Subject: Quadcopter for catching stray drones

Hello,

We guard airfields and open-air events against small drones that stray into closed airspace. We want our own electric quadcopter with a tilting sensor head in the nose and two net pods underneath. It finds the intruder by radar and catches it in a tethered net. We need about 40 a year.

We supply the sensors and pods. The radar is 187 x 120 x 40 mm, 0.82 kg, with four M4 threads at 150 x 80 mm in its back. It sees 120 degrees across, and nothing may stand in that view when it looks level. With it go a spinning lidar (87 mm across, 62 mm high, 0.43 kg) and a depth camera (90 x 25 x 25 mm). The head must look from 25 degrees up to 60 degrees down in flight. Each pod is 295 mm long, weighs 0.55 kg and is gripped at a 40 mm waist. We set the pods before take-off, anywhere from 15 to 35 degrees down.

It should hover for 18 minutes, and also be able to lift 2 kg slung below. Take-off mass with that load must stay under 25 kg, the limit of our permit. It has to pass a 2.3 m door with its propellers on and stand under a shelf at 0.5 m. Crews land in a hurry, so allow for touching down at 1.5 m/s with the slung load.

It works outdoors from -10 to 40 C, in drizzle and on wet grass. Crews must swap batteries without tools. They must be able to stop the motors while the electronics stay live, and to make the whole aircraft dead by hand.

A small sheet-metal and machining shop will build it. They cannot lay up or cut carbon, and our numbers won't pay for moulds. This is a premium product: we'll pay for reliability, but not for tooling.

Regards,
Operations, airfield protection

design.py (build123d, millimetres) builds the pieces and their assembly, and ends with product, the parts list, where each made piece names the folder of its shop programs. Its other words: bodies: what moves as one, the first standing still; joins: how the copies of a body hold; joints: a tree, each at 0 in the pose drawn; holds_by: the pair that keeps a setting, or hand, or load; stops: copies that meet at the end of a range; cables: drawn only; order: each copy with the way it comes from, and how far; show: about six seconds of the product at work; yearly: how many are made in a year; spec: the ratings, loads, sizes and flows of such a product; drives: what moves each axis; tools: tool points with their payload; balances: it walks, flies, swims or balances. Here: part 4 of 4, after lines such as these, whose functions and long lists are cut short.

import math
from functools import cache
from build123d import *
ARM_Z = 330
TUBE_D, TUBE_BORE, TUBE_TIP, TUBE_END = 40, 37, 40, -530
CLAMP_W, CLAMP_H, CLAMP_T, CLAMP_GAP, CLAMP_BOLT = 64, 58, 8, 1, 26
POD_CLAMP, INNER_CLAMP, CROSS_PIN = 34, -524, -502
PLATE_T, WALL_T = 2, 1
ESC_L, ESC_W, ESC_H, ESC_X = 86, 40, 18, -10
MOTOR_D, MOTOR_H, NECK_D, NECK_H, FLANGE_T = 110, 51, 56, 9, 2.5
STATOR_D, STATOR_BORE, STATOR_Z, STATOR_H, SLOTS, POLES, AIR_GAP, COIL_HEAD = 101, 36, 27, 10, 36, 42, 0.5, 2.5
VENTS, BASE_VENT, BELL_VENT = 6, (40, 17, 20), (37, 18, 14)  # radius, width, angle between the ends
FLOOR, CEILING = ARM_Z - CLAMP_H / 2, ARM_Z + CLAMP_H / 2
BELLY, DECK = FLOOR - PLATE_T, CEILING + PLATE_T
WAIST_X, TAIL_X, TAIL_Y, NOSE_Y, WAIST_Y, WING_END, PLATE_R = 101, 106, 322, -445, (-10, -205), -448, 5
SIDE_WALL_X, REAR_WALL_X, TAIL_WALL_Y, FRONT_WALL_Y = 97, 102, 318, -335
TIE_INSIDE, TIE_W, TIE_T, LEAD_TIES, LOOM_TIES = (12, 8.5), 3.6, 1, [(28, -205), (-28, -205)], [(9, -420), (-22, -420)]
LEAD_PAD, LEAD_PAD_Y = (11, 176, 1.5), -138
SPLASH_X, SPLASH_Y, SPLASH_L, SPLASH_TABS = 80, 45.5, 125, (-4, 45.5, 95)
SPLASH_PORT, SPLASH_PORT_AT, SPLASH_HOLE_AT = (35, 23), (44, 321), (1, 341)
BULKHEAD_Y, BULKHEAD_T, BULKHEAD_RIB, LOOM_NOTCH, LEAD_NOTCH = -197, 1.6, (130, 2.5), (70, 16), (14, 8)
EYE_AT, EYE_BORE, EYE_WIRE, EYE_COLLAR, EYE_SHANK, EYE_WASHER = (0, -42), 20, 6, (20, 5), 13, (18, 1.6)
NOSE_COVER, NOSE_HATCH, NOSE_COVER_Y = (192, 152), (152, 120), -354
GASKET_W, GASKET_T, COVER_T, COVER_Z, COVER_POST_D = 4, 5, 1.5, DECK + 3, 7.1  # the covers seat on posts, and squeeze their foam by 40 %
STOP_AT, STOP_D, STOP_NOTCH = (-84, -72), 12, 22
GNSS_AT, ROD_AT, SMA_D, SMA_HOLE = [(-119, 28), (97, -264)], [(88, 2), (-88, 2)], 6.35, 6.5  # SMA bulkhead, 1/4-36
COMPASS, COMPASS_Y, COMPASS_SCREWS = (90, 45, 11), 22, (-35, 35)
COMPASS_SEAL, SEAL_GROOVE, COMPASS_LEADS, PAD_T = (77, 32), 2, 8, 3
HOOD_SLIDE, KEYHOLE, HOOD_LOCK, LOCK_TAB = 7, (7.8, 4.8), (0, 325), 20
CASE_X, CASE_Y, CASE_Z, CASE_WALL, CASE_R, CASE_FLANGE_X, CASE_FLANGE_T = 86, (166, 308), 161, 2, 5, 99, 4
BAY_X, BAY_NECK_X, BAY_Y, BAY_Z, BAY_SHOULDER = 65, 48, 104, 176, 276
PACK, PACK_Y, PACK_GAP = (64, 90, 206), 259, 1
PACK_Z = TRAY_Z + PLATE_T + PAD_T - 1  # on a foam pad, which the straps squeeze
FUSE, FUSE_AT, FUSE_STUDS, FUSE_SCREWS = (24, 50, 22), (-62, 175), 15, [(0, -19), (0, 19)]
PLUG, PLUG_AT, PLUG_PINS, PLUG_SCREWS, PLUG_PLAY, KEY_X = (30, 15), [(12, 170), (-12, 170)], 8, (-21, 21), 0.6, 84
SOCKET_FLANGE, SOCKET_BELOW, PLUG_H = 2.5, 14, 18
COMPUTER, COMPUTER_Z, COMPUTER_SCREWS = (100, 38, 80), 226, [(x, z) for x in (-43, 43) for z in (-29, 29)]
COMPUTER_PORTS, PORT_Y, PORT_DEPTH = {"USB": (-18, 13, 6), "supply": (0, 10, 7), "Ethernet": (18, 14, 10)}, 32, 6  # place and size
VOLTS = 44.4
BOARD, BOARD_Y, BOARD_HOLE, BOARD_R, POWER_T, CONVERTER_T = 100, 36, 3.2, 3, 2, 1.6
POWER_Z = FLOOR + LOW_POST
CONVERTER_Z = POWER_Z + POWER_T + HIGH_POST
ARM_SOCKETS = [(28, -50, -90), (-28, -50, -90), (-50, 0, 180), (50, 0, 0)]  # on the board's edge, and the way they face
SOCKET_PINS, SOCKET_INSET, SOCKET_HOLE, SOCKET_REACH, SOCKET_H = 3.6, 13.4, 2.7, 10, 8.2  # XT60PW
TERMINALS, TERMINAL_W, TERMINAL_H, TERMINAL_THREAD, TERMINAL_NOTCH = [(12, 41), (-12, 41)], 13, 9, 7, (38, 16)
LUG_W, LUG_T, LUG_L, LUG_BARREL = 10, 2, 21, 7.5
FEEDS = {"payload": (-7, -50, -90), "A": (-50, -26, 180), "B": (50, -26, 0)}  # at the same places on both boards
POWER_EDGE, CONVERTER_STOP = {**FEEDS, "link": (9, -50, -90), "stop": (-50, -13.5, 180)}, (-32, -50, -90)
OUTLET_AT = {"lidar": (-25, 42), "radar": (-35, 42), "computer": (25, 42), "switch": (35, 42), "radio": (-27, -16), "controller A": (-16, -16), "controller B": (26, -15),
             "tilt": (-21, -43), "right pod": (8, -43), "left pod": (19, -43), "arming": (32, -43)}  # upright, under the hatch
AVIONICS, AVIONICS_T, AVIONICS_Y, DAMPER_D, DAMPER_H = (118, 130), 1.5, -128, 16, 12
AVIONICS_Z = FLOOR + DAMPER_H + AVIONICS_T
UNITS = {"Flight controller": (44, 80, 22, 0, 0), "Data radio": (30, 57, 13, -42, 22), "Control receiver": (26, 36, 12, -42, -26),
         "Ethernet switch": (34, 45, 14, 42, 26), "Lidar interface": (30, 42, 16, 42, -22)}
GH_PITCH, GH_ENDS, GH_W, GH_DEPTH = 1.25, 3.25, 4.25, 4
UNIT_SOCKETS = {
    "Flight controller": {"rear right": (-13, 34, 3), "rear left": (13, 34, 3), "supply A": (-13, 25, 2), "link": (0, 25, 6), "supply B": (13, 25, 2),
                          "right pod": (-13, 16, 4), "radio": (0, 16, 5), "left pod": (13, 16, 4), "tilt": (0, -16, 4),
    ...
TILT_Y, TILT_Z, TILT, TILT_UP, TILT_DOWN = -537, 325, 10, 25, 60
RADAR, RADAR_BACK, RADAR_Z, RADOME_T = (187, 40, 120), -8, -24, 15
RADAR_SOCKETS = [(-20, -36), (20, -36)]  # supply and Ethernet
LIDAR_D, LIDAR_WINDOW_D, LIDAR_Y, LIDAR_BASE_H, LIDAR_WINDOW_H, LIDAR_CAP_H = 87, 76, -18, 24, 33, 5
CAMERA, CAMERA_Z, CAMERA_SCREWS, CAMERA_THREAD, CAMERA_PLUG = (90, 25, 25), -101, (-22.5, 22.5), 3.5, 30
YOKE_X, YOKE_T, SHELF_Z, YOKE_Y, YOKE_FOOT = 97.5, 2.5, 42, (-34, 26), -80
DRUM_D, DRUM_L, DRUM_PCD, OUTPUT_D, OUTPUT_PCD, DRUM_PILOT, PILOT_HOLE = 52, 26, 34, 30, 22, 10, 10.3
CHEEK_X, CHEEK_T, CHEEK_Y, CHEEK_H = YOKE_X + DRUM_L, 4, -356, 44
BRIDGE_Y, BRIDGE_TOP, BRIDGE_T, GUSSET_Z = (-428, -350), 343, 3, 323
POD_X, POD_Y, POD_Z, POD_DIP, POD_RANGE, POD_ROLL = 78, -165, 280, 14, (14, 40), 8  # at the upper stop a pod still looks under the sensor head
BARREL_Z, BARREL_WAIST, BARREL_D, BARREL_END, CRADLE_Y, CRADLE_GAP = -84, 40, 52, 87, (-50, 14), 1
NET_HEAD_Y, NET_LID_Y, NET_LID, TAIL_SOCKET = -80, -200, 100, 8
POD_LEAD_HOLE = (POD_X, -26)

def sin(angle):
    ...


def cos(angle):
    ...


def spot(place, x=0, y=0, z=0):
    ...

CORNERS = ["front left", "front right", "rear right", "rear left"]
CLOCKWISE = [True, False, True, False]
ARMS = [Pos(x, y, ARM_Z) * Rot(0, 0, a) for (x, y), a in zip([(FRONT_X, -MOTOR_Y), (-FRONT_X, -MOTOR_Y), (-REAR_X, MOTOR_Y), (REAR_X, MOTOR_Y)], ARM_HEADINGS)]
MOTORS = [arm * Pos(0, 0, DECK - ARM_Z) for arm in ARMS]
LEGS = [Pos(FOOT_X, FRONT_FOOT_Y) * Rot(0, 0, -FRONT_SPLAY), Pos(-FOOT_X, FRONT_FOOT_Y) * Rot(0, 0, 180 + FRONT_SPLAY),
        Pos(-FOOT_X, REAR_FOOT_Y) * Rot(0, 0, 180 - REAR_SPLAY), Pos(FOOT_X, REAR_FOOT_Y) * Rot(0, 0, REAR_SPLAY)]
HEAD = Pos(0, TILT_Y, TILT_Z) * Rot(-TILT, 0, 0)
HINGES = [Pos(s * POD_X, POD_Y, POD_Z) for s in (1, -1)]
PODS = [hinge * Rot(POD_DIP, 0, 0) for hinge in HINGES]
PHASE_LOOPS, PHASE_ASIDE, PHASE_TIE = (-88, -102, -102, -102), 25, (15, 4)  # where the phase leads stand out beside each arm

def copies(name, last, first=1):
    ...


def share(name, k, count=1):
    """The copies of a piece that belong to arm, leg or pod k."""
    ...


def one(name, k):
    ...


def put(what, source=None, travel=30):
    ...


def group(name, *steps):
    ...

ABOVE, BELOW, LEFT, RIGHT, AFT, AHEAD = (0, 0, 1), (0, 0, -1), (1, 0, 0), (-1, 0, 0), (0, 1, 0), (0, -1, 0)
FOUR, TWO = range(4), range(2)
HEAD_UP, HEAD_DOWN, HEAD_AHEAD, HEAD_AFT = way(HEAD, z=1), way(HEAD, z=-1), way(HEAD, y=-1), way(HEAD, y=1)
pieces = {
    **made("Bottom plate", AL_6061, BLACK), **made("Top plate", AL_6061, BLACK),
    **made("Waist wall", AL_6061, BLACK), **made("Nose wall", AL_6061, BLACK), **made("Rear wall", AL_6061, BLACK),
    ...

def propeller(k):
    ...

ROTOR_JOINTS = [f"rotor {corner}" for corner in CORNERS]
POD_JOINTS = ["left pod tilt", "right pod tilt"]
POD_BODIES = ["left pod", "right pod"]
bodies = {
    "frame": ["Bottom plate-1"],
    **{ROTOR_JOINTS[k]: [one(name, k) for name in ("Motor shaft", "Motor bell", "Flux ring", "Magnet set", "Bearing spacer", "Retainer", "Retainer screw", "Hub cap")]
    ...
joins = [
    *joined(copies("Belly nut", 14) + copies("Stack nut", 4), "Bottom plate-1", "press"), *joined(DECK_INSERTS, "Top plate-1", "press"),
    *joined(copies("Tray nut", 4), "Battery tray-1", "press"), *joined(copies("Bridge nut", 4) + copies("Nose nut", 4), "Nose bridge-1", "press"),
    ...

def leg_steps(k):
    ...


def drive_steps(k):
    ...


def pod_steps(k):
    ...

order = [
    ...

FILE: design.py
    put("@deck", ABOVE, 40), put(copies("Spacer screw", 24, 13) + copies("Block screw", 36, 21), ABOVE, 15), put(copies("Arm bolt", 12), ABOVE, 75), put(copies("Arm nut", 12), BELOW, 12),
    put("Pack liner-1", ABOVE, 70), put(copies("Hood screw", 8), ABOVE, 15),
    # Legs and units go into the closed frame, as they do in the field
    *[step for k in FOUR for step in leg_steps(k)],
    *[{"put": [one(name, 0)], "path": [[0, 0, 5], [0, 10, 0], [0, 0, 55]]} for name in ("Control receiver", "Lidar interface")],
    put(["Flight controller-1", "Data radio-1", "Ethernet switch-1"], ABOVE, 60), put(copies("Unit screw", 10), ABOVE, 60),
    # Each socket comes with its leads; the lug goes ahead of it through the deck, and is screwed down through the boards' hatch
    {"put": copies("Cable lug", 2), "path": [[0, PLUG_AT[0][1] - PLUG_PINS - BOARD_Y - TERMINALS[0][1], 0], [0, 0, 55]]},
    put(copies("Battery socket", 2), ABOVE, 20), put(copies("Socket screw", 4), ABOVE, 15), put(copies("Terminal screw", 2), ABOVE, 55),
    *[step for k in FOUR for step in drive_steps(k)],
    # The straps are threaded open, and closed over the packs later
    group("battery tray", put("Battery tray-1"), put(copies("Tray nut", 4), ABOVE, 10), put("Battery pad-1", ABOVE, 10),
          {"put": copies("Battery strap", 2), "in_place": "threaded"}),
    group("lower case", put("Lower case-1"), put("@battery tray", ABOVE, 140), put(copies("Tray screw", 4), BELOW, 15),
          {"put": ["Sensor computer-1"], "path": [[0, CASE_Y[0] - BAY_Y + 1, 0], [0, 0, 120]]}, put(copies("Computer screw", 4), AHEAD, 12)),
    put("@lower case", BELOW, 40), put(copies("Case screw", 6), BELOW, 15),
    *[step for k in TWO for step in pod_steps(k)],
    group("radar", put("Radar plate-1"), put(copies("Yoke nut", 2), LEFT, 10), put(copies("Yoke nut", 4, 3), RIGHT, 10), put(["Radar-1", "Radome-1"], HEAD_AHEAD, 20),
          put(copies("Radar screw", 4), HEAD_AFT, 15), put(["Depth camera-1", "Camera window-1", "Camera plug-1"], HEAD_AHEAD, 20),
          put(copies("Camera screw", 2), HEAD_AFT, 12)),
    group("bearing", put("Bearing housing-1"), put(["Tilt bearing outer-1", "Tilt bearing inner-1"], RIGHT, 25), put("Stop pin-1", LEFT, 30)),
    group("head", put("Yoke-1"), put(copies("Lidar dowel", 2), HEAD_UP, 10), put(["Lidar base-1", "Lidar window-1", "Lidar cap-1", "Lidar rotor-1"], HEAD_UP, 15),
          put(copies("Lidar screw", 4), HEAD_DOWN, 12), put("Trunnion-1", LEFT, 10), put(["Tilt actuator-1", "Tilt output-1"], RIGHT, 10),
          put(copies("Pivot screw", 4), LEFT, 12), put(copies("Pivot screw", 8, 5), RIGHT, 12), put("@radar", HEAD_AHEAD, 70),
          put(copies("Yoke screw", 2), LEFT, 12), put(copies("Yoke screw", 4, 3), RIGHT, 12), put("@bearing", LEFT, 25),
          put("Nose cheek-1", LEFT, 10), put("Nose cheek-2", RIGHT, 10), put(copies("Drum screw", 4), LEFT, 15), put(copies("Drum screw", 8, 5), RIGHT, 15)),
    put("@head", AHEAD, 110), put(copies("Cheek screw", 2), LEFT, 15), put(copies("Cheek screw", 4, 3), RIGHT, 15),
    {"put": copies("Cable tie", 4) + copies("Phase tie", 4), "in_place": "tied"},
    group("board cover", put("Board cover-1"), put("Board gasket-1", BELOW, 10)), put("@board cover", ABOVE, 15), put(copies("Cover screw", 4), ABOVE, 15),
    group("deck cover", put("Deck cover-1"), put("Deck gasket-1", BELOW, 10)), put("@deck cover", ABOVE, 45),
    group("nose cover", put("Nose cover-1"), put("Nose gasket-1", BELOW, 10), put(["Satellite receiver-1", "Receiver seal-1"], ABOVE, 10), put(copies("Receiver screw", 2), BELOW, 12)),
    put("@nose cover", ABOVE), put(copies("Thumb screw", 8), ABOVE, 15),
    put(copies("Battery pack", 2), ABOVE, 200), put(copies("Battery plug", 2), ABOVE, 20),
    {"put": ["Hood-1"], "path": [[0, HOOD_SLIDE, 0], [0, 0, 60]]}, put("Thumb screw-9", ABOVE, 15),
    put([propeller(k) for k in FOUR], ABOVE, 20), put(copies("Hub cap", 4), ABOVE, 10), put(copies("Hub screw", 16), ABOVE, 25), put("Isolating key-1", AFT, 20),
]

# ---------------------------------------------------------------- cables
BEND = 3.4  # radius of a bend, in diameters
PLUGGED_IN = 5  # how far a plug goes into its socket on a board's edge
OUTLET_Z, OVER_BOARDS = CONVERTER_Z + CONVERTER_T + 5, 356  # in an upright socket, and over its plug
RED, DARK = "red rubber", "black rubber"


def run(d, *corners, on="frame"):
    """Points and directions along straights between the corners, with an arc at each corner."""
    corners = [Vector(corner) for corner in corners]
    points = [(corners[0], (corners[1] - corners[0]).normalized())]
    for before, corner, after in zip(corners, corners[1:], corners[2:]):
        into, out = (corner - before).normalized(), (after - corner).normalized()
        angle, inward = into.get_angle(out), (out - into * out.dot(into)).normalized()
        start, steps = corner - into * BEND * d * math.tan(math.radians(angle / 2)), math.ceil(angle / 31)
        for a in [angle * k / steps for k in range(steps + 1)]:
            points.append((start + (into * sin(a) + inward * (1 - cos(a))) * BEND * d, into * cos(a) + inward * sin(a)))
    points.append((corners[-1], (corners[-1] - corners[-2]).normalized()))
    return [[on, list(point), list(heading)] for point, heading in points]


def cable(d, *corners, finish=DARK, to=None, then=()):
    """From the last corner a free loop leads to the moving body "to", and on through the corners in "then"."""
    return {"d": d, "finish": finish, "through": run(d, *corners) + (run(d, *then, on=to) if to else [])}


def along(place, *corners):
    return [spot(place, *corner) for corner in corners]


def level(z, *corners):
    return [(x, y, z) for x, y in corners]


def unit_socket(name, socket, z):
    """Up from a socket in a unit's lid, to the height z."""
    (*_, high, x, y), (across, ahead, _) = UNITS[name], UNIT_SOCKETS[name][socket]
    return [(x + across, AVIONICS_Y + y + ahead, height) for height in (AVIONICS_Z + high - GH_DEPTH, z)]


def controller(socket, z):
    return unit_socket("Flight controller", socket, z)


def notch(x, z):
    """Forward through the bulkhead."""
    return level(z, (x, BULKHEAD_Y + 12), (x, BULKHEAD_Y - 12))


def port(side, aft, up):
    """Outward through a splash wall."""
    return [(side * (SPLASH_X + out), SPLASH_PORT_AT[0] + aft, SPLASH_PORT_AT[1] + up) for out in (-9, 10)]


def edge_socket(socket, z, reach, across=0, start=0):
    """Straight out of a socket on a board's edge."""
    x, y, heading = socket
    return along(Pos(x, BOARD_Y + y, z) * Rot(0, 0, heading), (start, across, 0), (reach, across, 0))


def outlet(name, z=OVER_BOARDS):
    x, y = OUTLET_AT[name]
    return [(x, BOARD_Y + y, OUTLET_Z), (x, BOARD_Y + y, z)]


def converter_socket(edge, reach):
    return edge_socket(edge, CONVERTER_Z + CONVERTER_T + 3, reach, start=-PLUGGED_IN)


def power_socket(name, reach):
    return edge_socket(POWER_EDGE[name], POWER_Z + POWER_T + 2, reach, start=-PLUGGED_IN)


def through_arm(k, y, z, drop, out):
    """From the tube's inner end to its tip, and round to the outer end of the speed controller."""
    return along(ARMS[k], (TUBE_END - out, y, z), (TUBE_TIP + 17, y, z), (TUBE_TIP + 17, 2 * y, drop), (ESC_X + ESC_L / 2, 2 * y, drop))


def arm_cables(k):
    side, front, under, socket_z = (1 if k in (0, 3) else -1), k < 2, FLOOR + LEAD_PAD[2] + 2.5, POWER_Z + POWER_T + SOCKET_H / 2
    found = []
    for s, finish in [(-1, RED), (1, DARK)]:  # supply, 10 AWG
        start = edge_socket(ARM_SOCKETS[k], socket_z, SOCKET_REACH + 8, -s * SOCKET_PINS, SOCKET_REACH)
        if front:
            x, tie_y = LEAD_TIES[k][0] - 3 * s, LEAD_TIES[k][1]
            start += level(under, (x, -56), (x, tie_y - 15)) + [(x, -262 - s * side * SOCKET_PINS, under + 14)]
        found.append(cable(5, *start, *through_arm(k, -s * 5.5, -4, -39.5, 30 if front else 12), finish=finish))
    signal = controller(CORNERS[k], 346) + (notch(16 * side, 346) + [(22 * side, -262, 346)] if front else level(346, (58 * side, -30), (58 * side, 16)) + port(side, 3, 6))
    found.append(cable(2.5, *signal, *along(ARMS[k], (TUBE_END - 12, 4, 5), (CROSS_PIN + 20, 4, 5), (TUBE_TIP - 30, 0, 3)), *through_arm(k, 0, 3, -36, 0)[1:]))
    for n in (-1, 0, 1):  # phases, 12 AWG, up through a vent of the motor's base to the coils
        end, loop, low, high = ESC_X - ESC_L / 2, PHASE_LOOPS[k] + 5.5 * n, -39.5, CLAMP_H / 2 + 0.8
        found.append(cable(4, *along(ARMS[k], (end, 6 * n, low), (loop + 16, 8 + 6 * n, low - 5 + 2 * n), (loop, PHASE_ASIDE, -17), (loop, PHASE_ASIDE, 16),
                                     (loop + 12, 12 + 4.5 * n, 20 - 0.18 * loop), (-BASE_VENT[0], 4.5 * n, high), (-BASE_VENT[0], 4.5 * n, DECK - ARM_Z + STATOR_Z - COIL_HEAD))))
    return found


def battery_cables():
    """Each pack to its plug; the front pins to the power board, and the rear pins to each other through the main fuse and the isolating key. All 8 AWG."""
    pack_top, pack_y, plug_top, below, found = PACK_Z + PACK[2], PACK_Y - PACK[1] / 2 + 7, DECK + SOCKET_FLANGE + PLUG_H, DECK - SOCKET_BELOW, []
    for (x, y), side in zip(PLUG_AT, (1, -1)):
        for s in (-1, 1):
            start, pin = (x + side * (18 - 8 * s), pack_y), (x, y + s * PLUG_PINS)
            found.append(cable(6, (*start, pack_top), *level(plug_top + 25 - 3 * s, start, pin), (*pin, plug_top), finish=RED if s != side else DARK))
        pin, lug = (x, y - PLUG_PINS), (x, BOARD_Y + TERMINALS[0][1] + LUG_L)
        found.append(cable(6, (*pin, below), *level(POWER_Z + POWER_T + TERMINAL_H + LUG_T, pin, lug), finish=RED if side > 0 else DARK))
    x, y, holder, key = PLUG_AT[0][0], PLUG_AT[0][1] + PLUG_PINS, FUSE_AT[0] + FUSE[0] / 2 - 1, (KEY_X, TAIL_WALL_Y + WALL_T / 2 - SOCKET_BELOW)
    front_stud, rear_stud = FUSE_AT[1] - FUSE_STUDS, FUSE_AT[1] + FUSE_STUDS
    return found + [cable(6, (-x, y, below), *level(FLOOR + 12, (-x, y), (holder, front_stud)), finish=RED),
                    cable(6, *level(FLOOR + 12, (holder, rear_stud), (KEY_X, rear_stud)), *level(ARM_Z - PLUG_PINS, (KEY_X, PACK_Y), key), finish=RED),
                    cable(6, (x, y, below), *level(below - 22, (x, y), (KEY_X, y)), *level(ARM_Z + PLUG_PINS, (KEY_X, PACK_Y), key), finish=RED)]


def computer_socket(name, z):
    x, y = COMPUTER_PORTS[name][0], BAY_Y + CASE_WALL + PORT_Y
    return [(x, y, COMPUTER_Z + COMPUTER[2] / 2 - PORT_DEPTH), (x, y, z)]


def past_boards(side, z):
    """Between the rear leg sockets, and beside the boards, which lift out past it."""
    return level(z, (6 * side, 104), (54 * side, 84), (54 * side, -60))


def receiver_socket(x, z):
    return [(x, NOSE_COVER_Y + COMPASS_Y + COMPASS_LEADS, height) for height in (z, COVER_Z + COVER_T)]


def to_nose(tie, across, z=326):
    """Through the grommet in the front wall, and through one of the ties on the bridge."""
    x, y = LOOM_TIES[tie][0] + across, LOOM_TIES[tie][1]
    return level(z, (x + across, FRONT_WALL_Y + 22), (x + across, FRONT_WALL_Y - 22)) + level(FLOOR + BRIDGE_T + 3, (x, y + 20), (x, y - 14))


def radar_cable(d, n, *corners):
    """It arches up to the tilt axis, so that the head's whole range only bends it."""
    x, z = RADAR_SOCKETS[n]
    return cable(d, *corners, (x, NOSE_Y - 22, 342), to="head",
                 then=along(HEAD, (x, RADAR_BACK + 34, -5), (x, RADAR_BACK + 30, RADAR_Z + z), (x, RADAR_BACK + 10, RADAR_Z + z)))


def tilt_socket(n):
    drum, y = -YOKE_X - DRUM_L / 2 + 3 * n, TILT_Y + DRUM_D / 2
    return level(TILT_Z + 3 * n, (-70 + 3 * n, NOSE_Y - 15 - 2 * n), (drum, y + 24 - 2 * n), (drum, y - 0.5))


def pod_cables(k):
    """Supply and CAN share a grommet, and hang in a loop that is long enough for the pod's whole range."""
    (x, y), side, tail, found = POD_LEAD_HOLE, (1, -1)[k], BARREL_END + TAIL_SOCKET, []
    for d, out, start in [(3, 1.5, outlet(POD_BODIES[k], 352.5)), (2.5, -1.5, controller(POD_BODIES[k], 343))]:
        at = side * (x + out)
        found.append(cable(d, *start, (at, y, Vector(start[-1]).Z), (at, y, BELLY - 10), (at - 6 * side, y + 26, 245), to=POD_BODIES[k],
                           then=along(PODS[k], (side * out, tail + 3, BARREL_Z), (side * out, tail, BARREL_Z))))
    return found


def pod_cord(k, x, out):
    """Where the cord leaves the underside of a pod's head."""
    place = PODS[k] * Pos(0, NET_LID_Y + 32, BARREL_Z) * Rot(0, (-POD_ROLL, POD_ROLL)[k], 0) * Pos(x, 0, 4 - NET_LID / 2)
    return [POD_BODIES[k], list(place.position), list(Vector(out).normalized())]


# Supply rails
#   44.4 V, two 6S packs in series through the 125 A main fuse and the isolating key, 65 A in hover at 21.0 kg, 108 A at the motors' rating and up to 185 A for seconds:
#       160 A anti-spark plugs, 8 AWG silicone leads, the power board's 240 A terminals and its shunt
#   44.4 V switched by the power board's transistors, 45 A an arm: XT60 plugs, 10 AWG leads, 80 A speed controllers, three phase leads to each stator.
#       The rotors have no brake and no encoder. The stop switch and the flight controller's link can each open this rail; a break under 0.1 s does not.
#   44.4 V through three fuses that break 1500 A, each with a lead of its own to the converter board: payload 5 A for 3.3 A, A and B 1 A each for 0.25 A
#   24 V 5 A, from the payload feed, shed at 36.5 V: radar 2.1 A, lidar interface and lidar 0.8 A;
#       through the stop switch's second contact, tilt actuator 1 A (1.4 A at the peak), and through the arming switch as well, each pod 0.25 A
#   12 V 5 A, from the payload feed, shed at 36.5 V: computer and its fan 2.1 A, Ethernet switch 0.3 A
#   5 V A 3 A and 5 V B 3 A, from feeds A and B, good down to 17 V: both reach the flight controller, and A the data radio. The flight controller feeds both receivers.
# Signals: the flight controller has a pair to each speed controller, CAN to the tilt actuator's driver and encoder and to each pod, and a lead each to
#   power board, data radio, control receiver, satellite receiver and Ethernet switch. Radar, lidar interface and computer hang on the switch; the camera has USB.
cables = [
    *[found for k in FOUR for found in arm_cables(k)], *battery_cables(), *pod_cables(0), *pod_cables(1),
    *[cable(3, *power_socket(name, 12), *converter_socket(edge, 12)[::-1], finish=RED) for name, edge in FEEDS.items()],
    cable(2.5, (STOP_AT[0] + 3, STOP_AT[1], CEILING - 20), *level(POWER_Z + POWER_T + 2, (STOP_AT[0] + 3, STOP_AT[1])), *power_socket("stop", 15)[::-1]),
    cable(2.5, (STOP_AT[0] - 3, STOP_AT[1], CEILING - 20), *level(328, (STOP_AT[0] - 3, STOP_AT[1]), (STOP_AT[0] - 3, -48)), *converter_socket(CONVERTER_STOP, 30)[::-1]),
    cable(2.5, *outlet("arming"), (50, SPLASH_HOLE_AT[0], OVER_BOARDS), (50, SPLASH_HOLE_AT[0], 338), (SPLASH_X - 14, SPLASH_HOLE_AT[0], 338)),
    cable(3, *outlet("computer"), *computer_socket("supply", OVER_BOARDS)[::-1]),
    cable(2.5, *outlet("radio"), *unit_socket("Data radio", "supply", OVER_BOARDS)[::-1]),
    cable(2.5, *outlet("controller A"), *controller("supply A", OVER_BOARDS)[::-1]),
    cable(2.5, *outlet("controller B"), *controller("supply B", OVER_BOARDS)[::-1]),
    cable(2.5, *outlet("switch", 349), (40, -10, 349), *unit_socket("Ethernet switch", "supply", 349)[::-1]),
    cable(3, *outlet("lidar", 353), *level(353, (13, 10), (13, -30)), (62, -80, 337), (62, -125, 340), *unit_socket("Lidar interface", "supply", 340)[::-1]),
    cable(3, *power_socket("link", 18), *level(348, (3, -70)), *controller("link", 348)[::-1]),
    cable(2.5, *controller("radio", 349), *unit_socket("Data radio", "controller", 349)[::-1]),
    cable(2.5, *controller("receiver", 344), *unit_socket("Control receiver", "controller", 344)[::-1]),
    cable(2.5, *controller("switch", 346), *unit_socket("Ethernet switch", "controller", 346)[::-1]),
    cable(2.5, *controller("satellite", 346), *receiver_socket(0, 350)),
    cable(3, *unit_socket("Ethernet switch", "lidar", 346), *unit_socket("Lidar interface", "switch", 346)[::-1]),
    cable(4, *computer_socket("Ethernet", 349), *past_boards(1, 349), *unit_socket("Ethernet switch", "computer", 349)[::-1]),
    cable(2.5, (*GNSS_AT[0], DECK - 9), (*GNSS_AT[0], 335), *level(305, (-137, 28), (-106, 32)), *port(-1, -11, 0)[::-1], (-71, -10, 321), (-70, -50, 350), (-68, -160, 354),
          *notch(-31, 354), *receiver_socket(-14, 349)),
    cable(2.5, (*GNSS_AT[1], DECK - 9), (*GNSS_AT[1], 341), (60, -290, 349), *receiver_socket(14, 349)),
    cable(2.5, *unit_socket("Control receiver", "whip", 340), (-61, -120, 340), (-61, *SPLASH_HOLE_AT), (9 - SPLASH_X - WALL_T, *SPLASH_HOLE_AT)),
    *[cable(2.5, *unit_socket("Data radio", name, 336), (by, -56, 336), (side * 68, -20, 325), *port(side, -9, 4), (*at, 325), (*at, BELLY + 9))
      for name, at, side, by in zip(("left rod", "right rod"), ROD_AT, (1, -1), (-20, -60))],
    # To the head
    cable(3, *outlet("tilt"), (-24, -130, OVER_BOARDS), *notch(-26, 347), *to_nose(1, -4.3), *tilt_socket(-1)),
    cable(2.5, *controller("tilt", 350), *notch(-8, 350), *to_nose(1, -1), *tilt_socket(1)),
    radar_cable(3.5, 0, *outlet("radar"), *level(OVER_BOARDS, (-4, 20)), *notch(6, 354), *to_nose(0, -4)),
    radar_cable(4, 1, *unit_socket("Ethernet switch", "radar", 354), *notch(26, 354), *to_nose(0, 4)),
    cable(4, *unit_socket("Lidar interface", "lidar", 347), *notch(25, 347), (12, -245, 334), *to_nose(0, 0), to="head",
          then=along(HEAD, (6, 24, -12), (6, 24, 14), (0, 66, 22), (0, 66, SHELF_Z + 11), (0, LIDAR_Y + 50, SHELF_Z + 11))),
    cable(4, *computer_socket("USB", 349), *past_boards(-1, 349), (-50, -100, 354), *notch(-22, 354), (-14, -262, 354), *to_nose(1, 3.5, 332), (-30, -462, 338), (-70, -474, 352),
          (-CHEEK_X - 9, -482, 358), (-CHEEK_X - 9, -482, 292), to="head",
          then=along(HEAD, *[(-CAMERA[0] / 2 - CAMERA_PLUG - out, RADAR_BACK - CAMERA[1] / 2, CAMERA_Z) for out in (5, 0)])),
    # The pale cord between the pods, and its loose end
    {"d": 3, "finish": "#e8e2cc rope", "through": [pod_cord(1, -14, (0.4, 0, -1)), ["right pod", [-4, -290, 40], [1, 0, -0.1]], pod_cord(0, 20, (0.2, 0, 1))]},
    {"d": 2, "finish": "#e8e2cc rope", "through": [pod_cord(1, 8, (0, 0, -1)), ["right pod", [-58, -290, 42], [0.3, 0, -1]]]},
]


def flight(turns, seconds, head):
    spin = {joint: -360 * turns if clockwise else 360 * turns for joint, clockwise in zip(ROTOR_JOINTS, CLOCKWISE)}
    return {"move": {**spin, "lidar spin": 180 * turns, "head tilt": head}, "seconds": seconds, "steady": True}


product = {
    "name": "Radar quadcopter drone with a tilting sensor head and two net pods",
    "yearly": 40,
    "balances": True,
    "pieces": pieces,
    "bodies": bodies,
    "joins": joins,
    "joints": [
        *[{"name": joint, "type": "hinge", "on": "frame", "moves": joint, "at": list(spot(motor, z=MOTOR_H / 2)), "axis": list(ABOVE)} for joint, motor in zip(ROTOR_JOINTS, MOTORS)],
        {"name": "head tilt", "type": "hinge", "on": "frame", "moves": "head", "at": [0, TILT_Y, TILT_Z], "axis": list(LEFT), "range": [TILT - TILT_UP, TILT + TILT_DOWN]},
        {"name": "lidar spin", "type": "hinge", "on": "head", "moves": "lidar rotor", "at": list(spot(HEAD, 0, LIDAR_Y, SHELF_Z + LIDAR_BASE_H)), "axis": HEAD_UP},
        *[{"name": POD_JOINTS[k], "type": "hinge", "on": "frame", "moves": POD_BODIES[k], "at": list(HINGES[k].position), "axis": list(LEFT),
           "range": [end - POD_DIP for end in POD_RANGE], "holds_by": [share("Lock washer", k, 2)[k], one("Pod clevis", k)]} for k in TWO],
    ],
    "stops": [{"joint": POD_JOINTS[k], "at": end - POD_DIP, "between": [one("Lock bolt", k), one("Pod clevis", k)]} for k in TWO for end in POD_RANGE],

    # The rotors' speed is the motor's without load. A propeller hovers at 2600 rpm and 1.7 N m, and takes the peak torque at 3700 rpm, where it lifts 107 N.
    # The centre of mass lies 22 ahead of the rotors' centre, so the front rotors carry 5 % more than a quarter each.
    "drives": [
        *[{"joint": ROTOR_JOINTS[k], "by": [one("Stator", k), one("Magnet set", k)], "rated": 2.6, "peak": 3.6, "speed": 4300 * 6} for k in FOUR],
        {"joint": "head tilt", "by": ["Tilt actuator-1", "Tilt output-1"], "rated": 0.8, "peak": 2, "speed": 120},
        {"joint": "lidar spin", "by": ["Lidar base-1", "Lidar rotor-1"], "rated": 0.02, "peak": 0.05, "speed": 20 * 360},
    ],
    "tools": [{"on": "Load eye-1", "at": [*EYE_AT, BELLY - EYE_COLLAR[1] - EYE_WIRE - EYE_BORE], "payload_kg": 2}],
    "cables": cables,
    "order": order,
    "show": [{"move": dict.fromkeys(POD_JOINTS, 16), "seconds": 1}, flight(2, 1, 0), flight(6, 1, TILT - TILT_UP), flight(14, 2, TILT + 45), flight(20, 1.5, 0)],
    "spec": {"grams": 18300, "volts": VOLTS, "watts": 2400, "run_hours": 0.3, "use": "outdoor", "celsius": [-10, 40], "rpm": 2600,
             # A rotor's peak thrust, and a rear foot's share of a touchdown at 1.5 m/s with the slung load. The other three and the aircraft's own mass balance each.
             "loads": [{"on": "Motor base-1", "newtons": 107, "way": list(ABOVE), "at": list(MOTORS[0].position)},
                       {"on": "Foot-4", "newtons": 660, "way": list(ABOVE), "at": list(LEGS[3].position)}]},
}
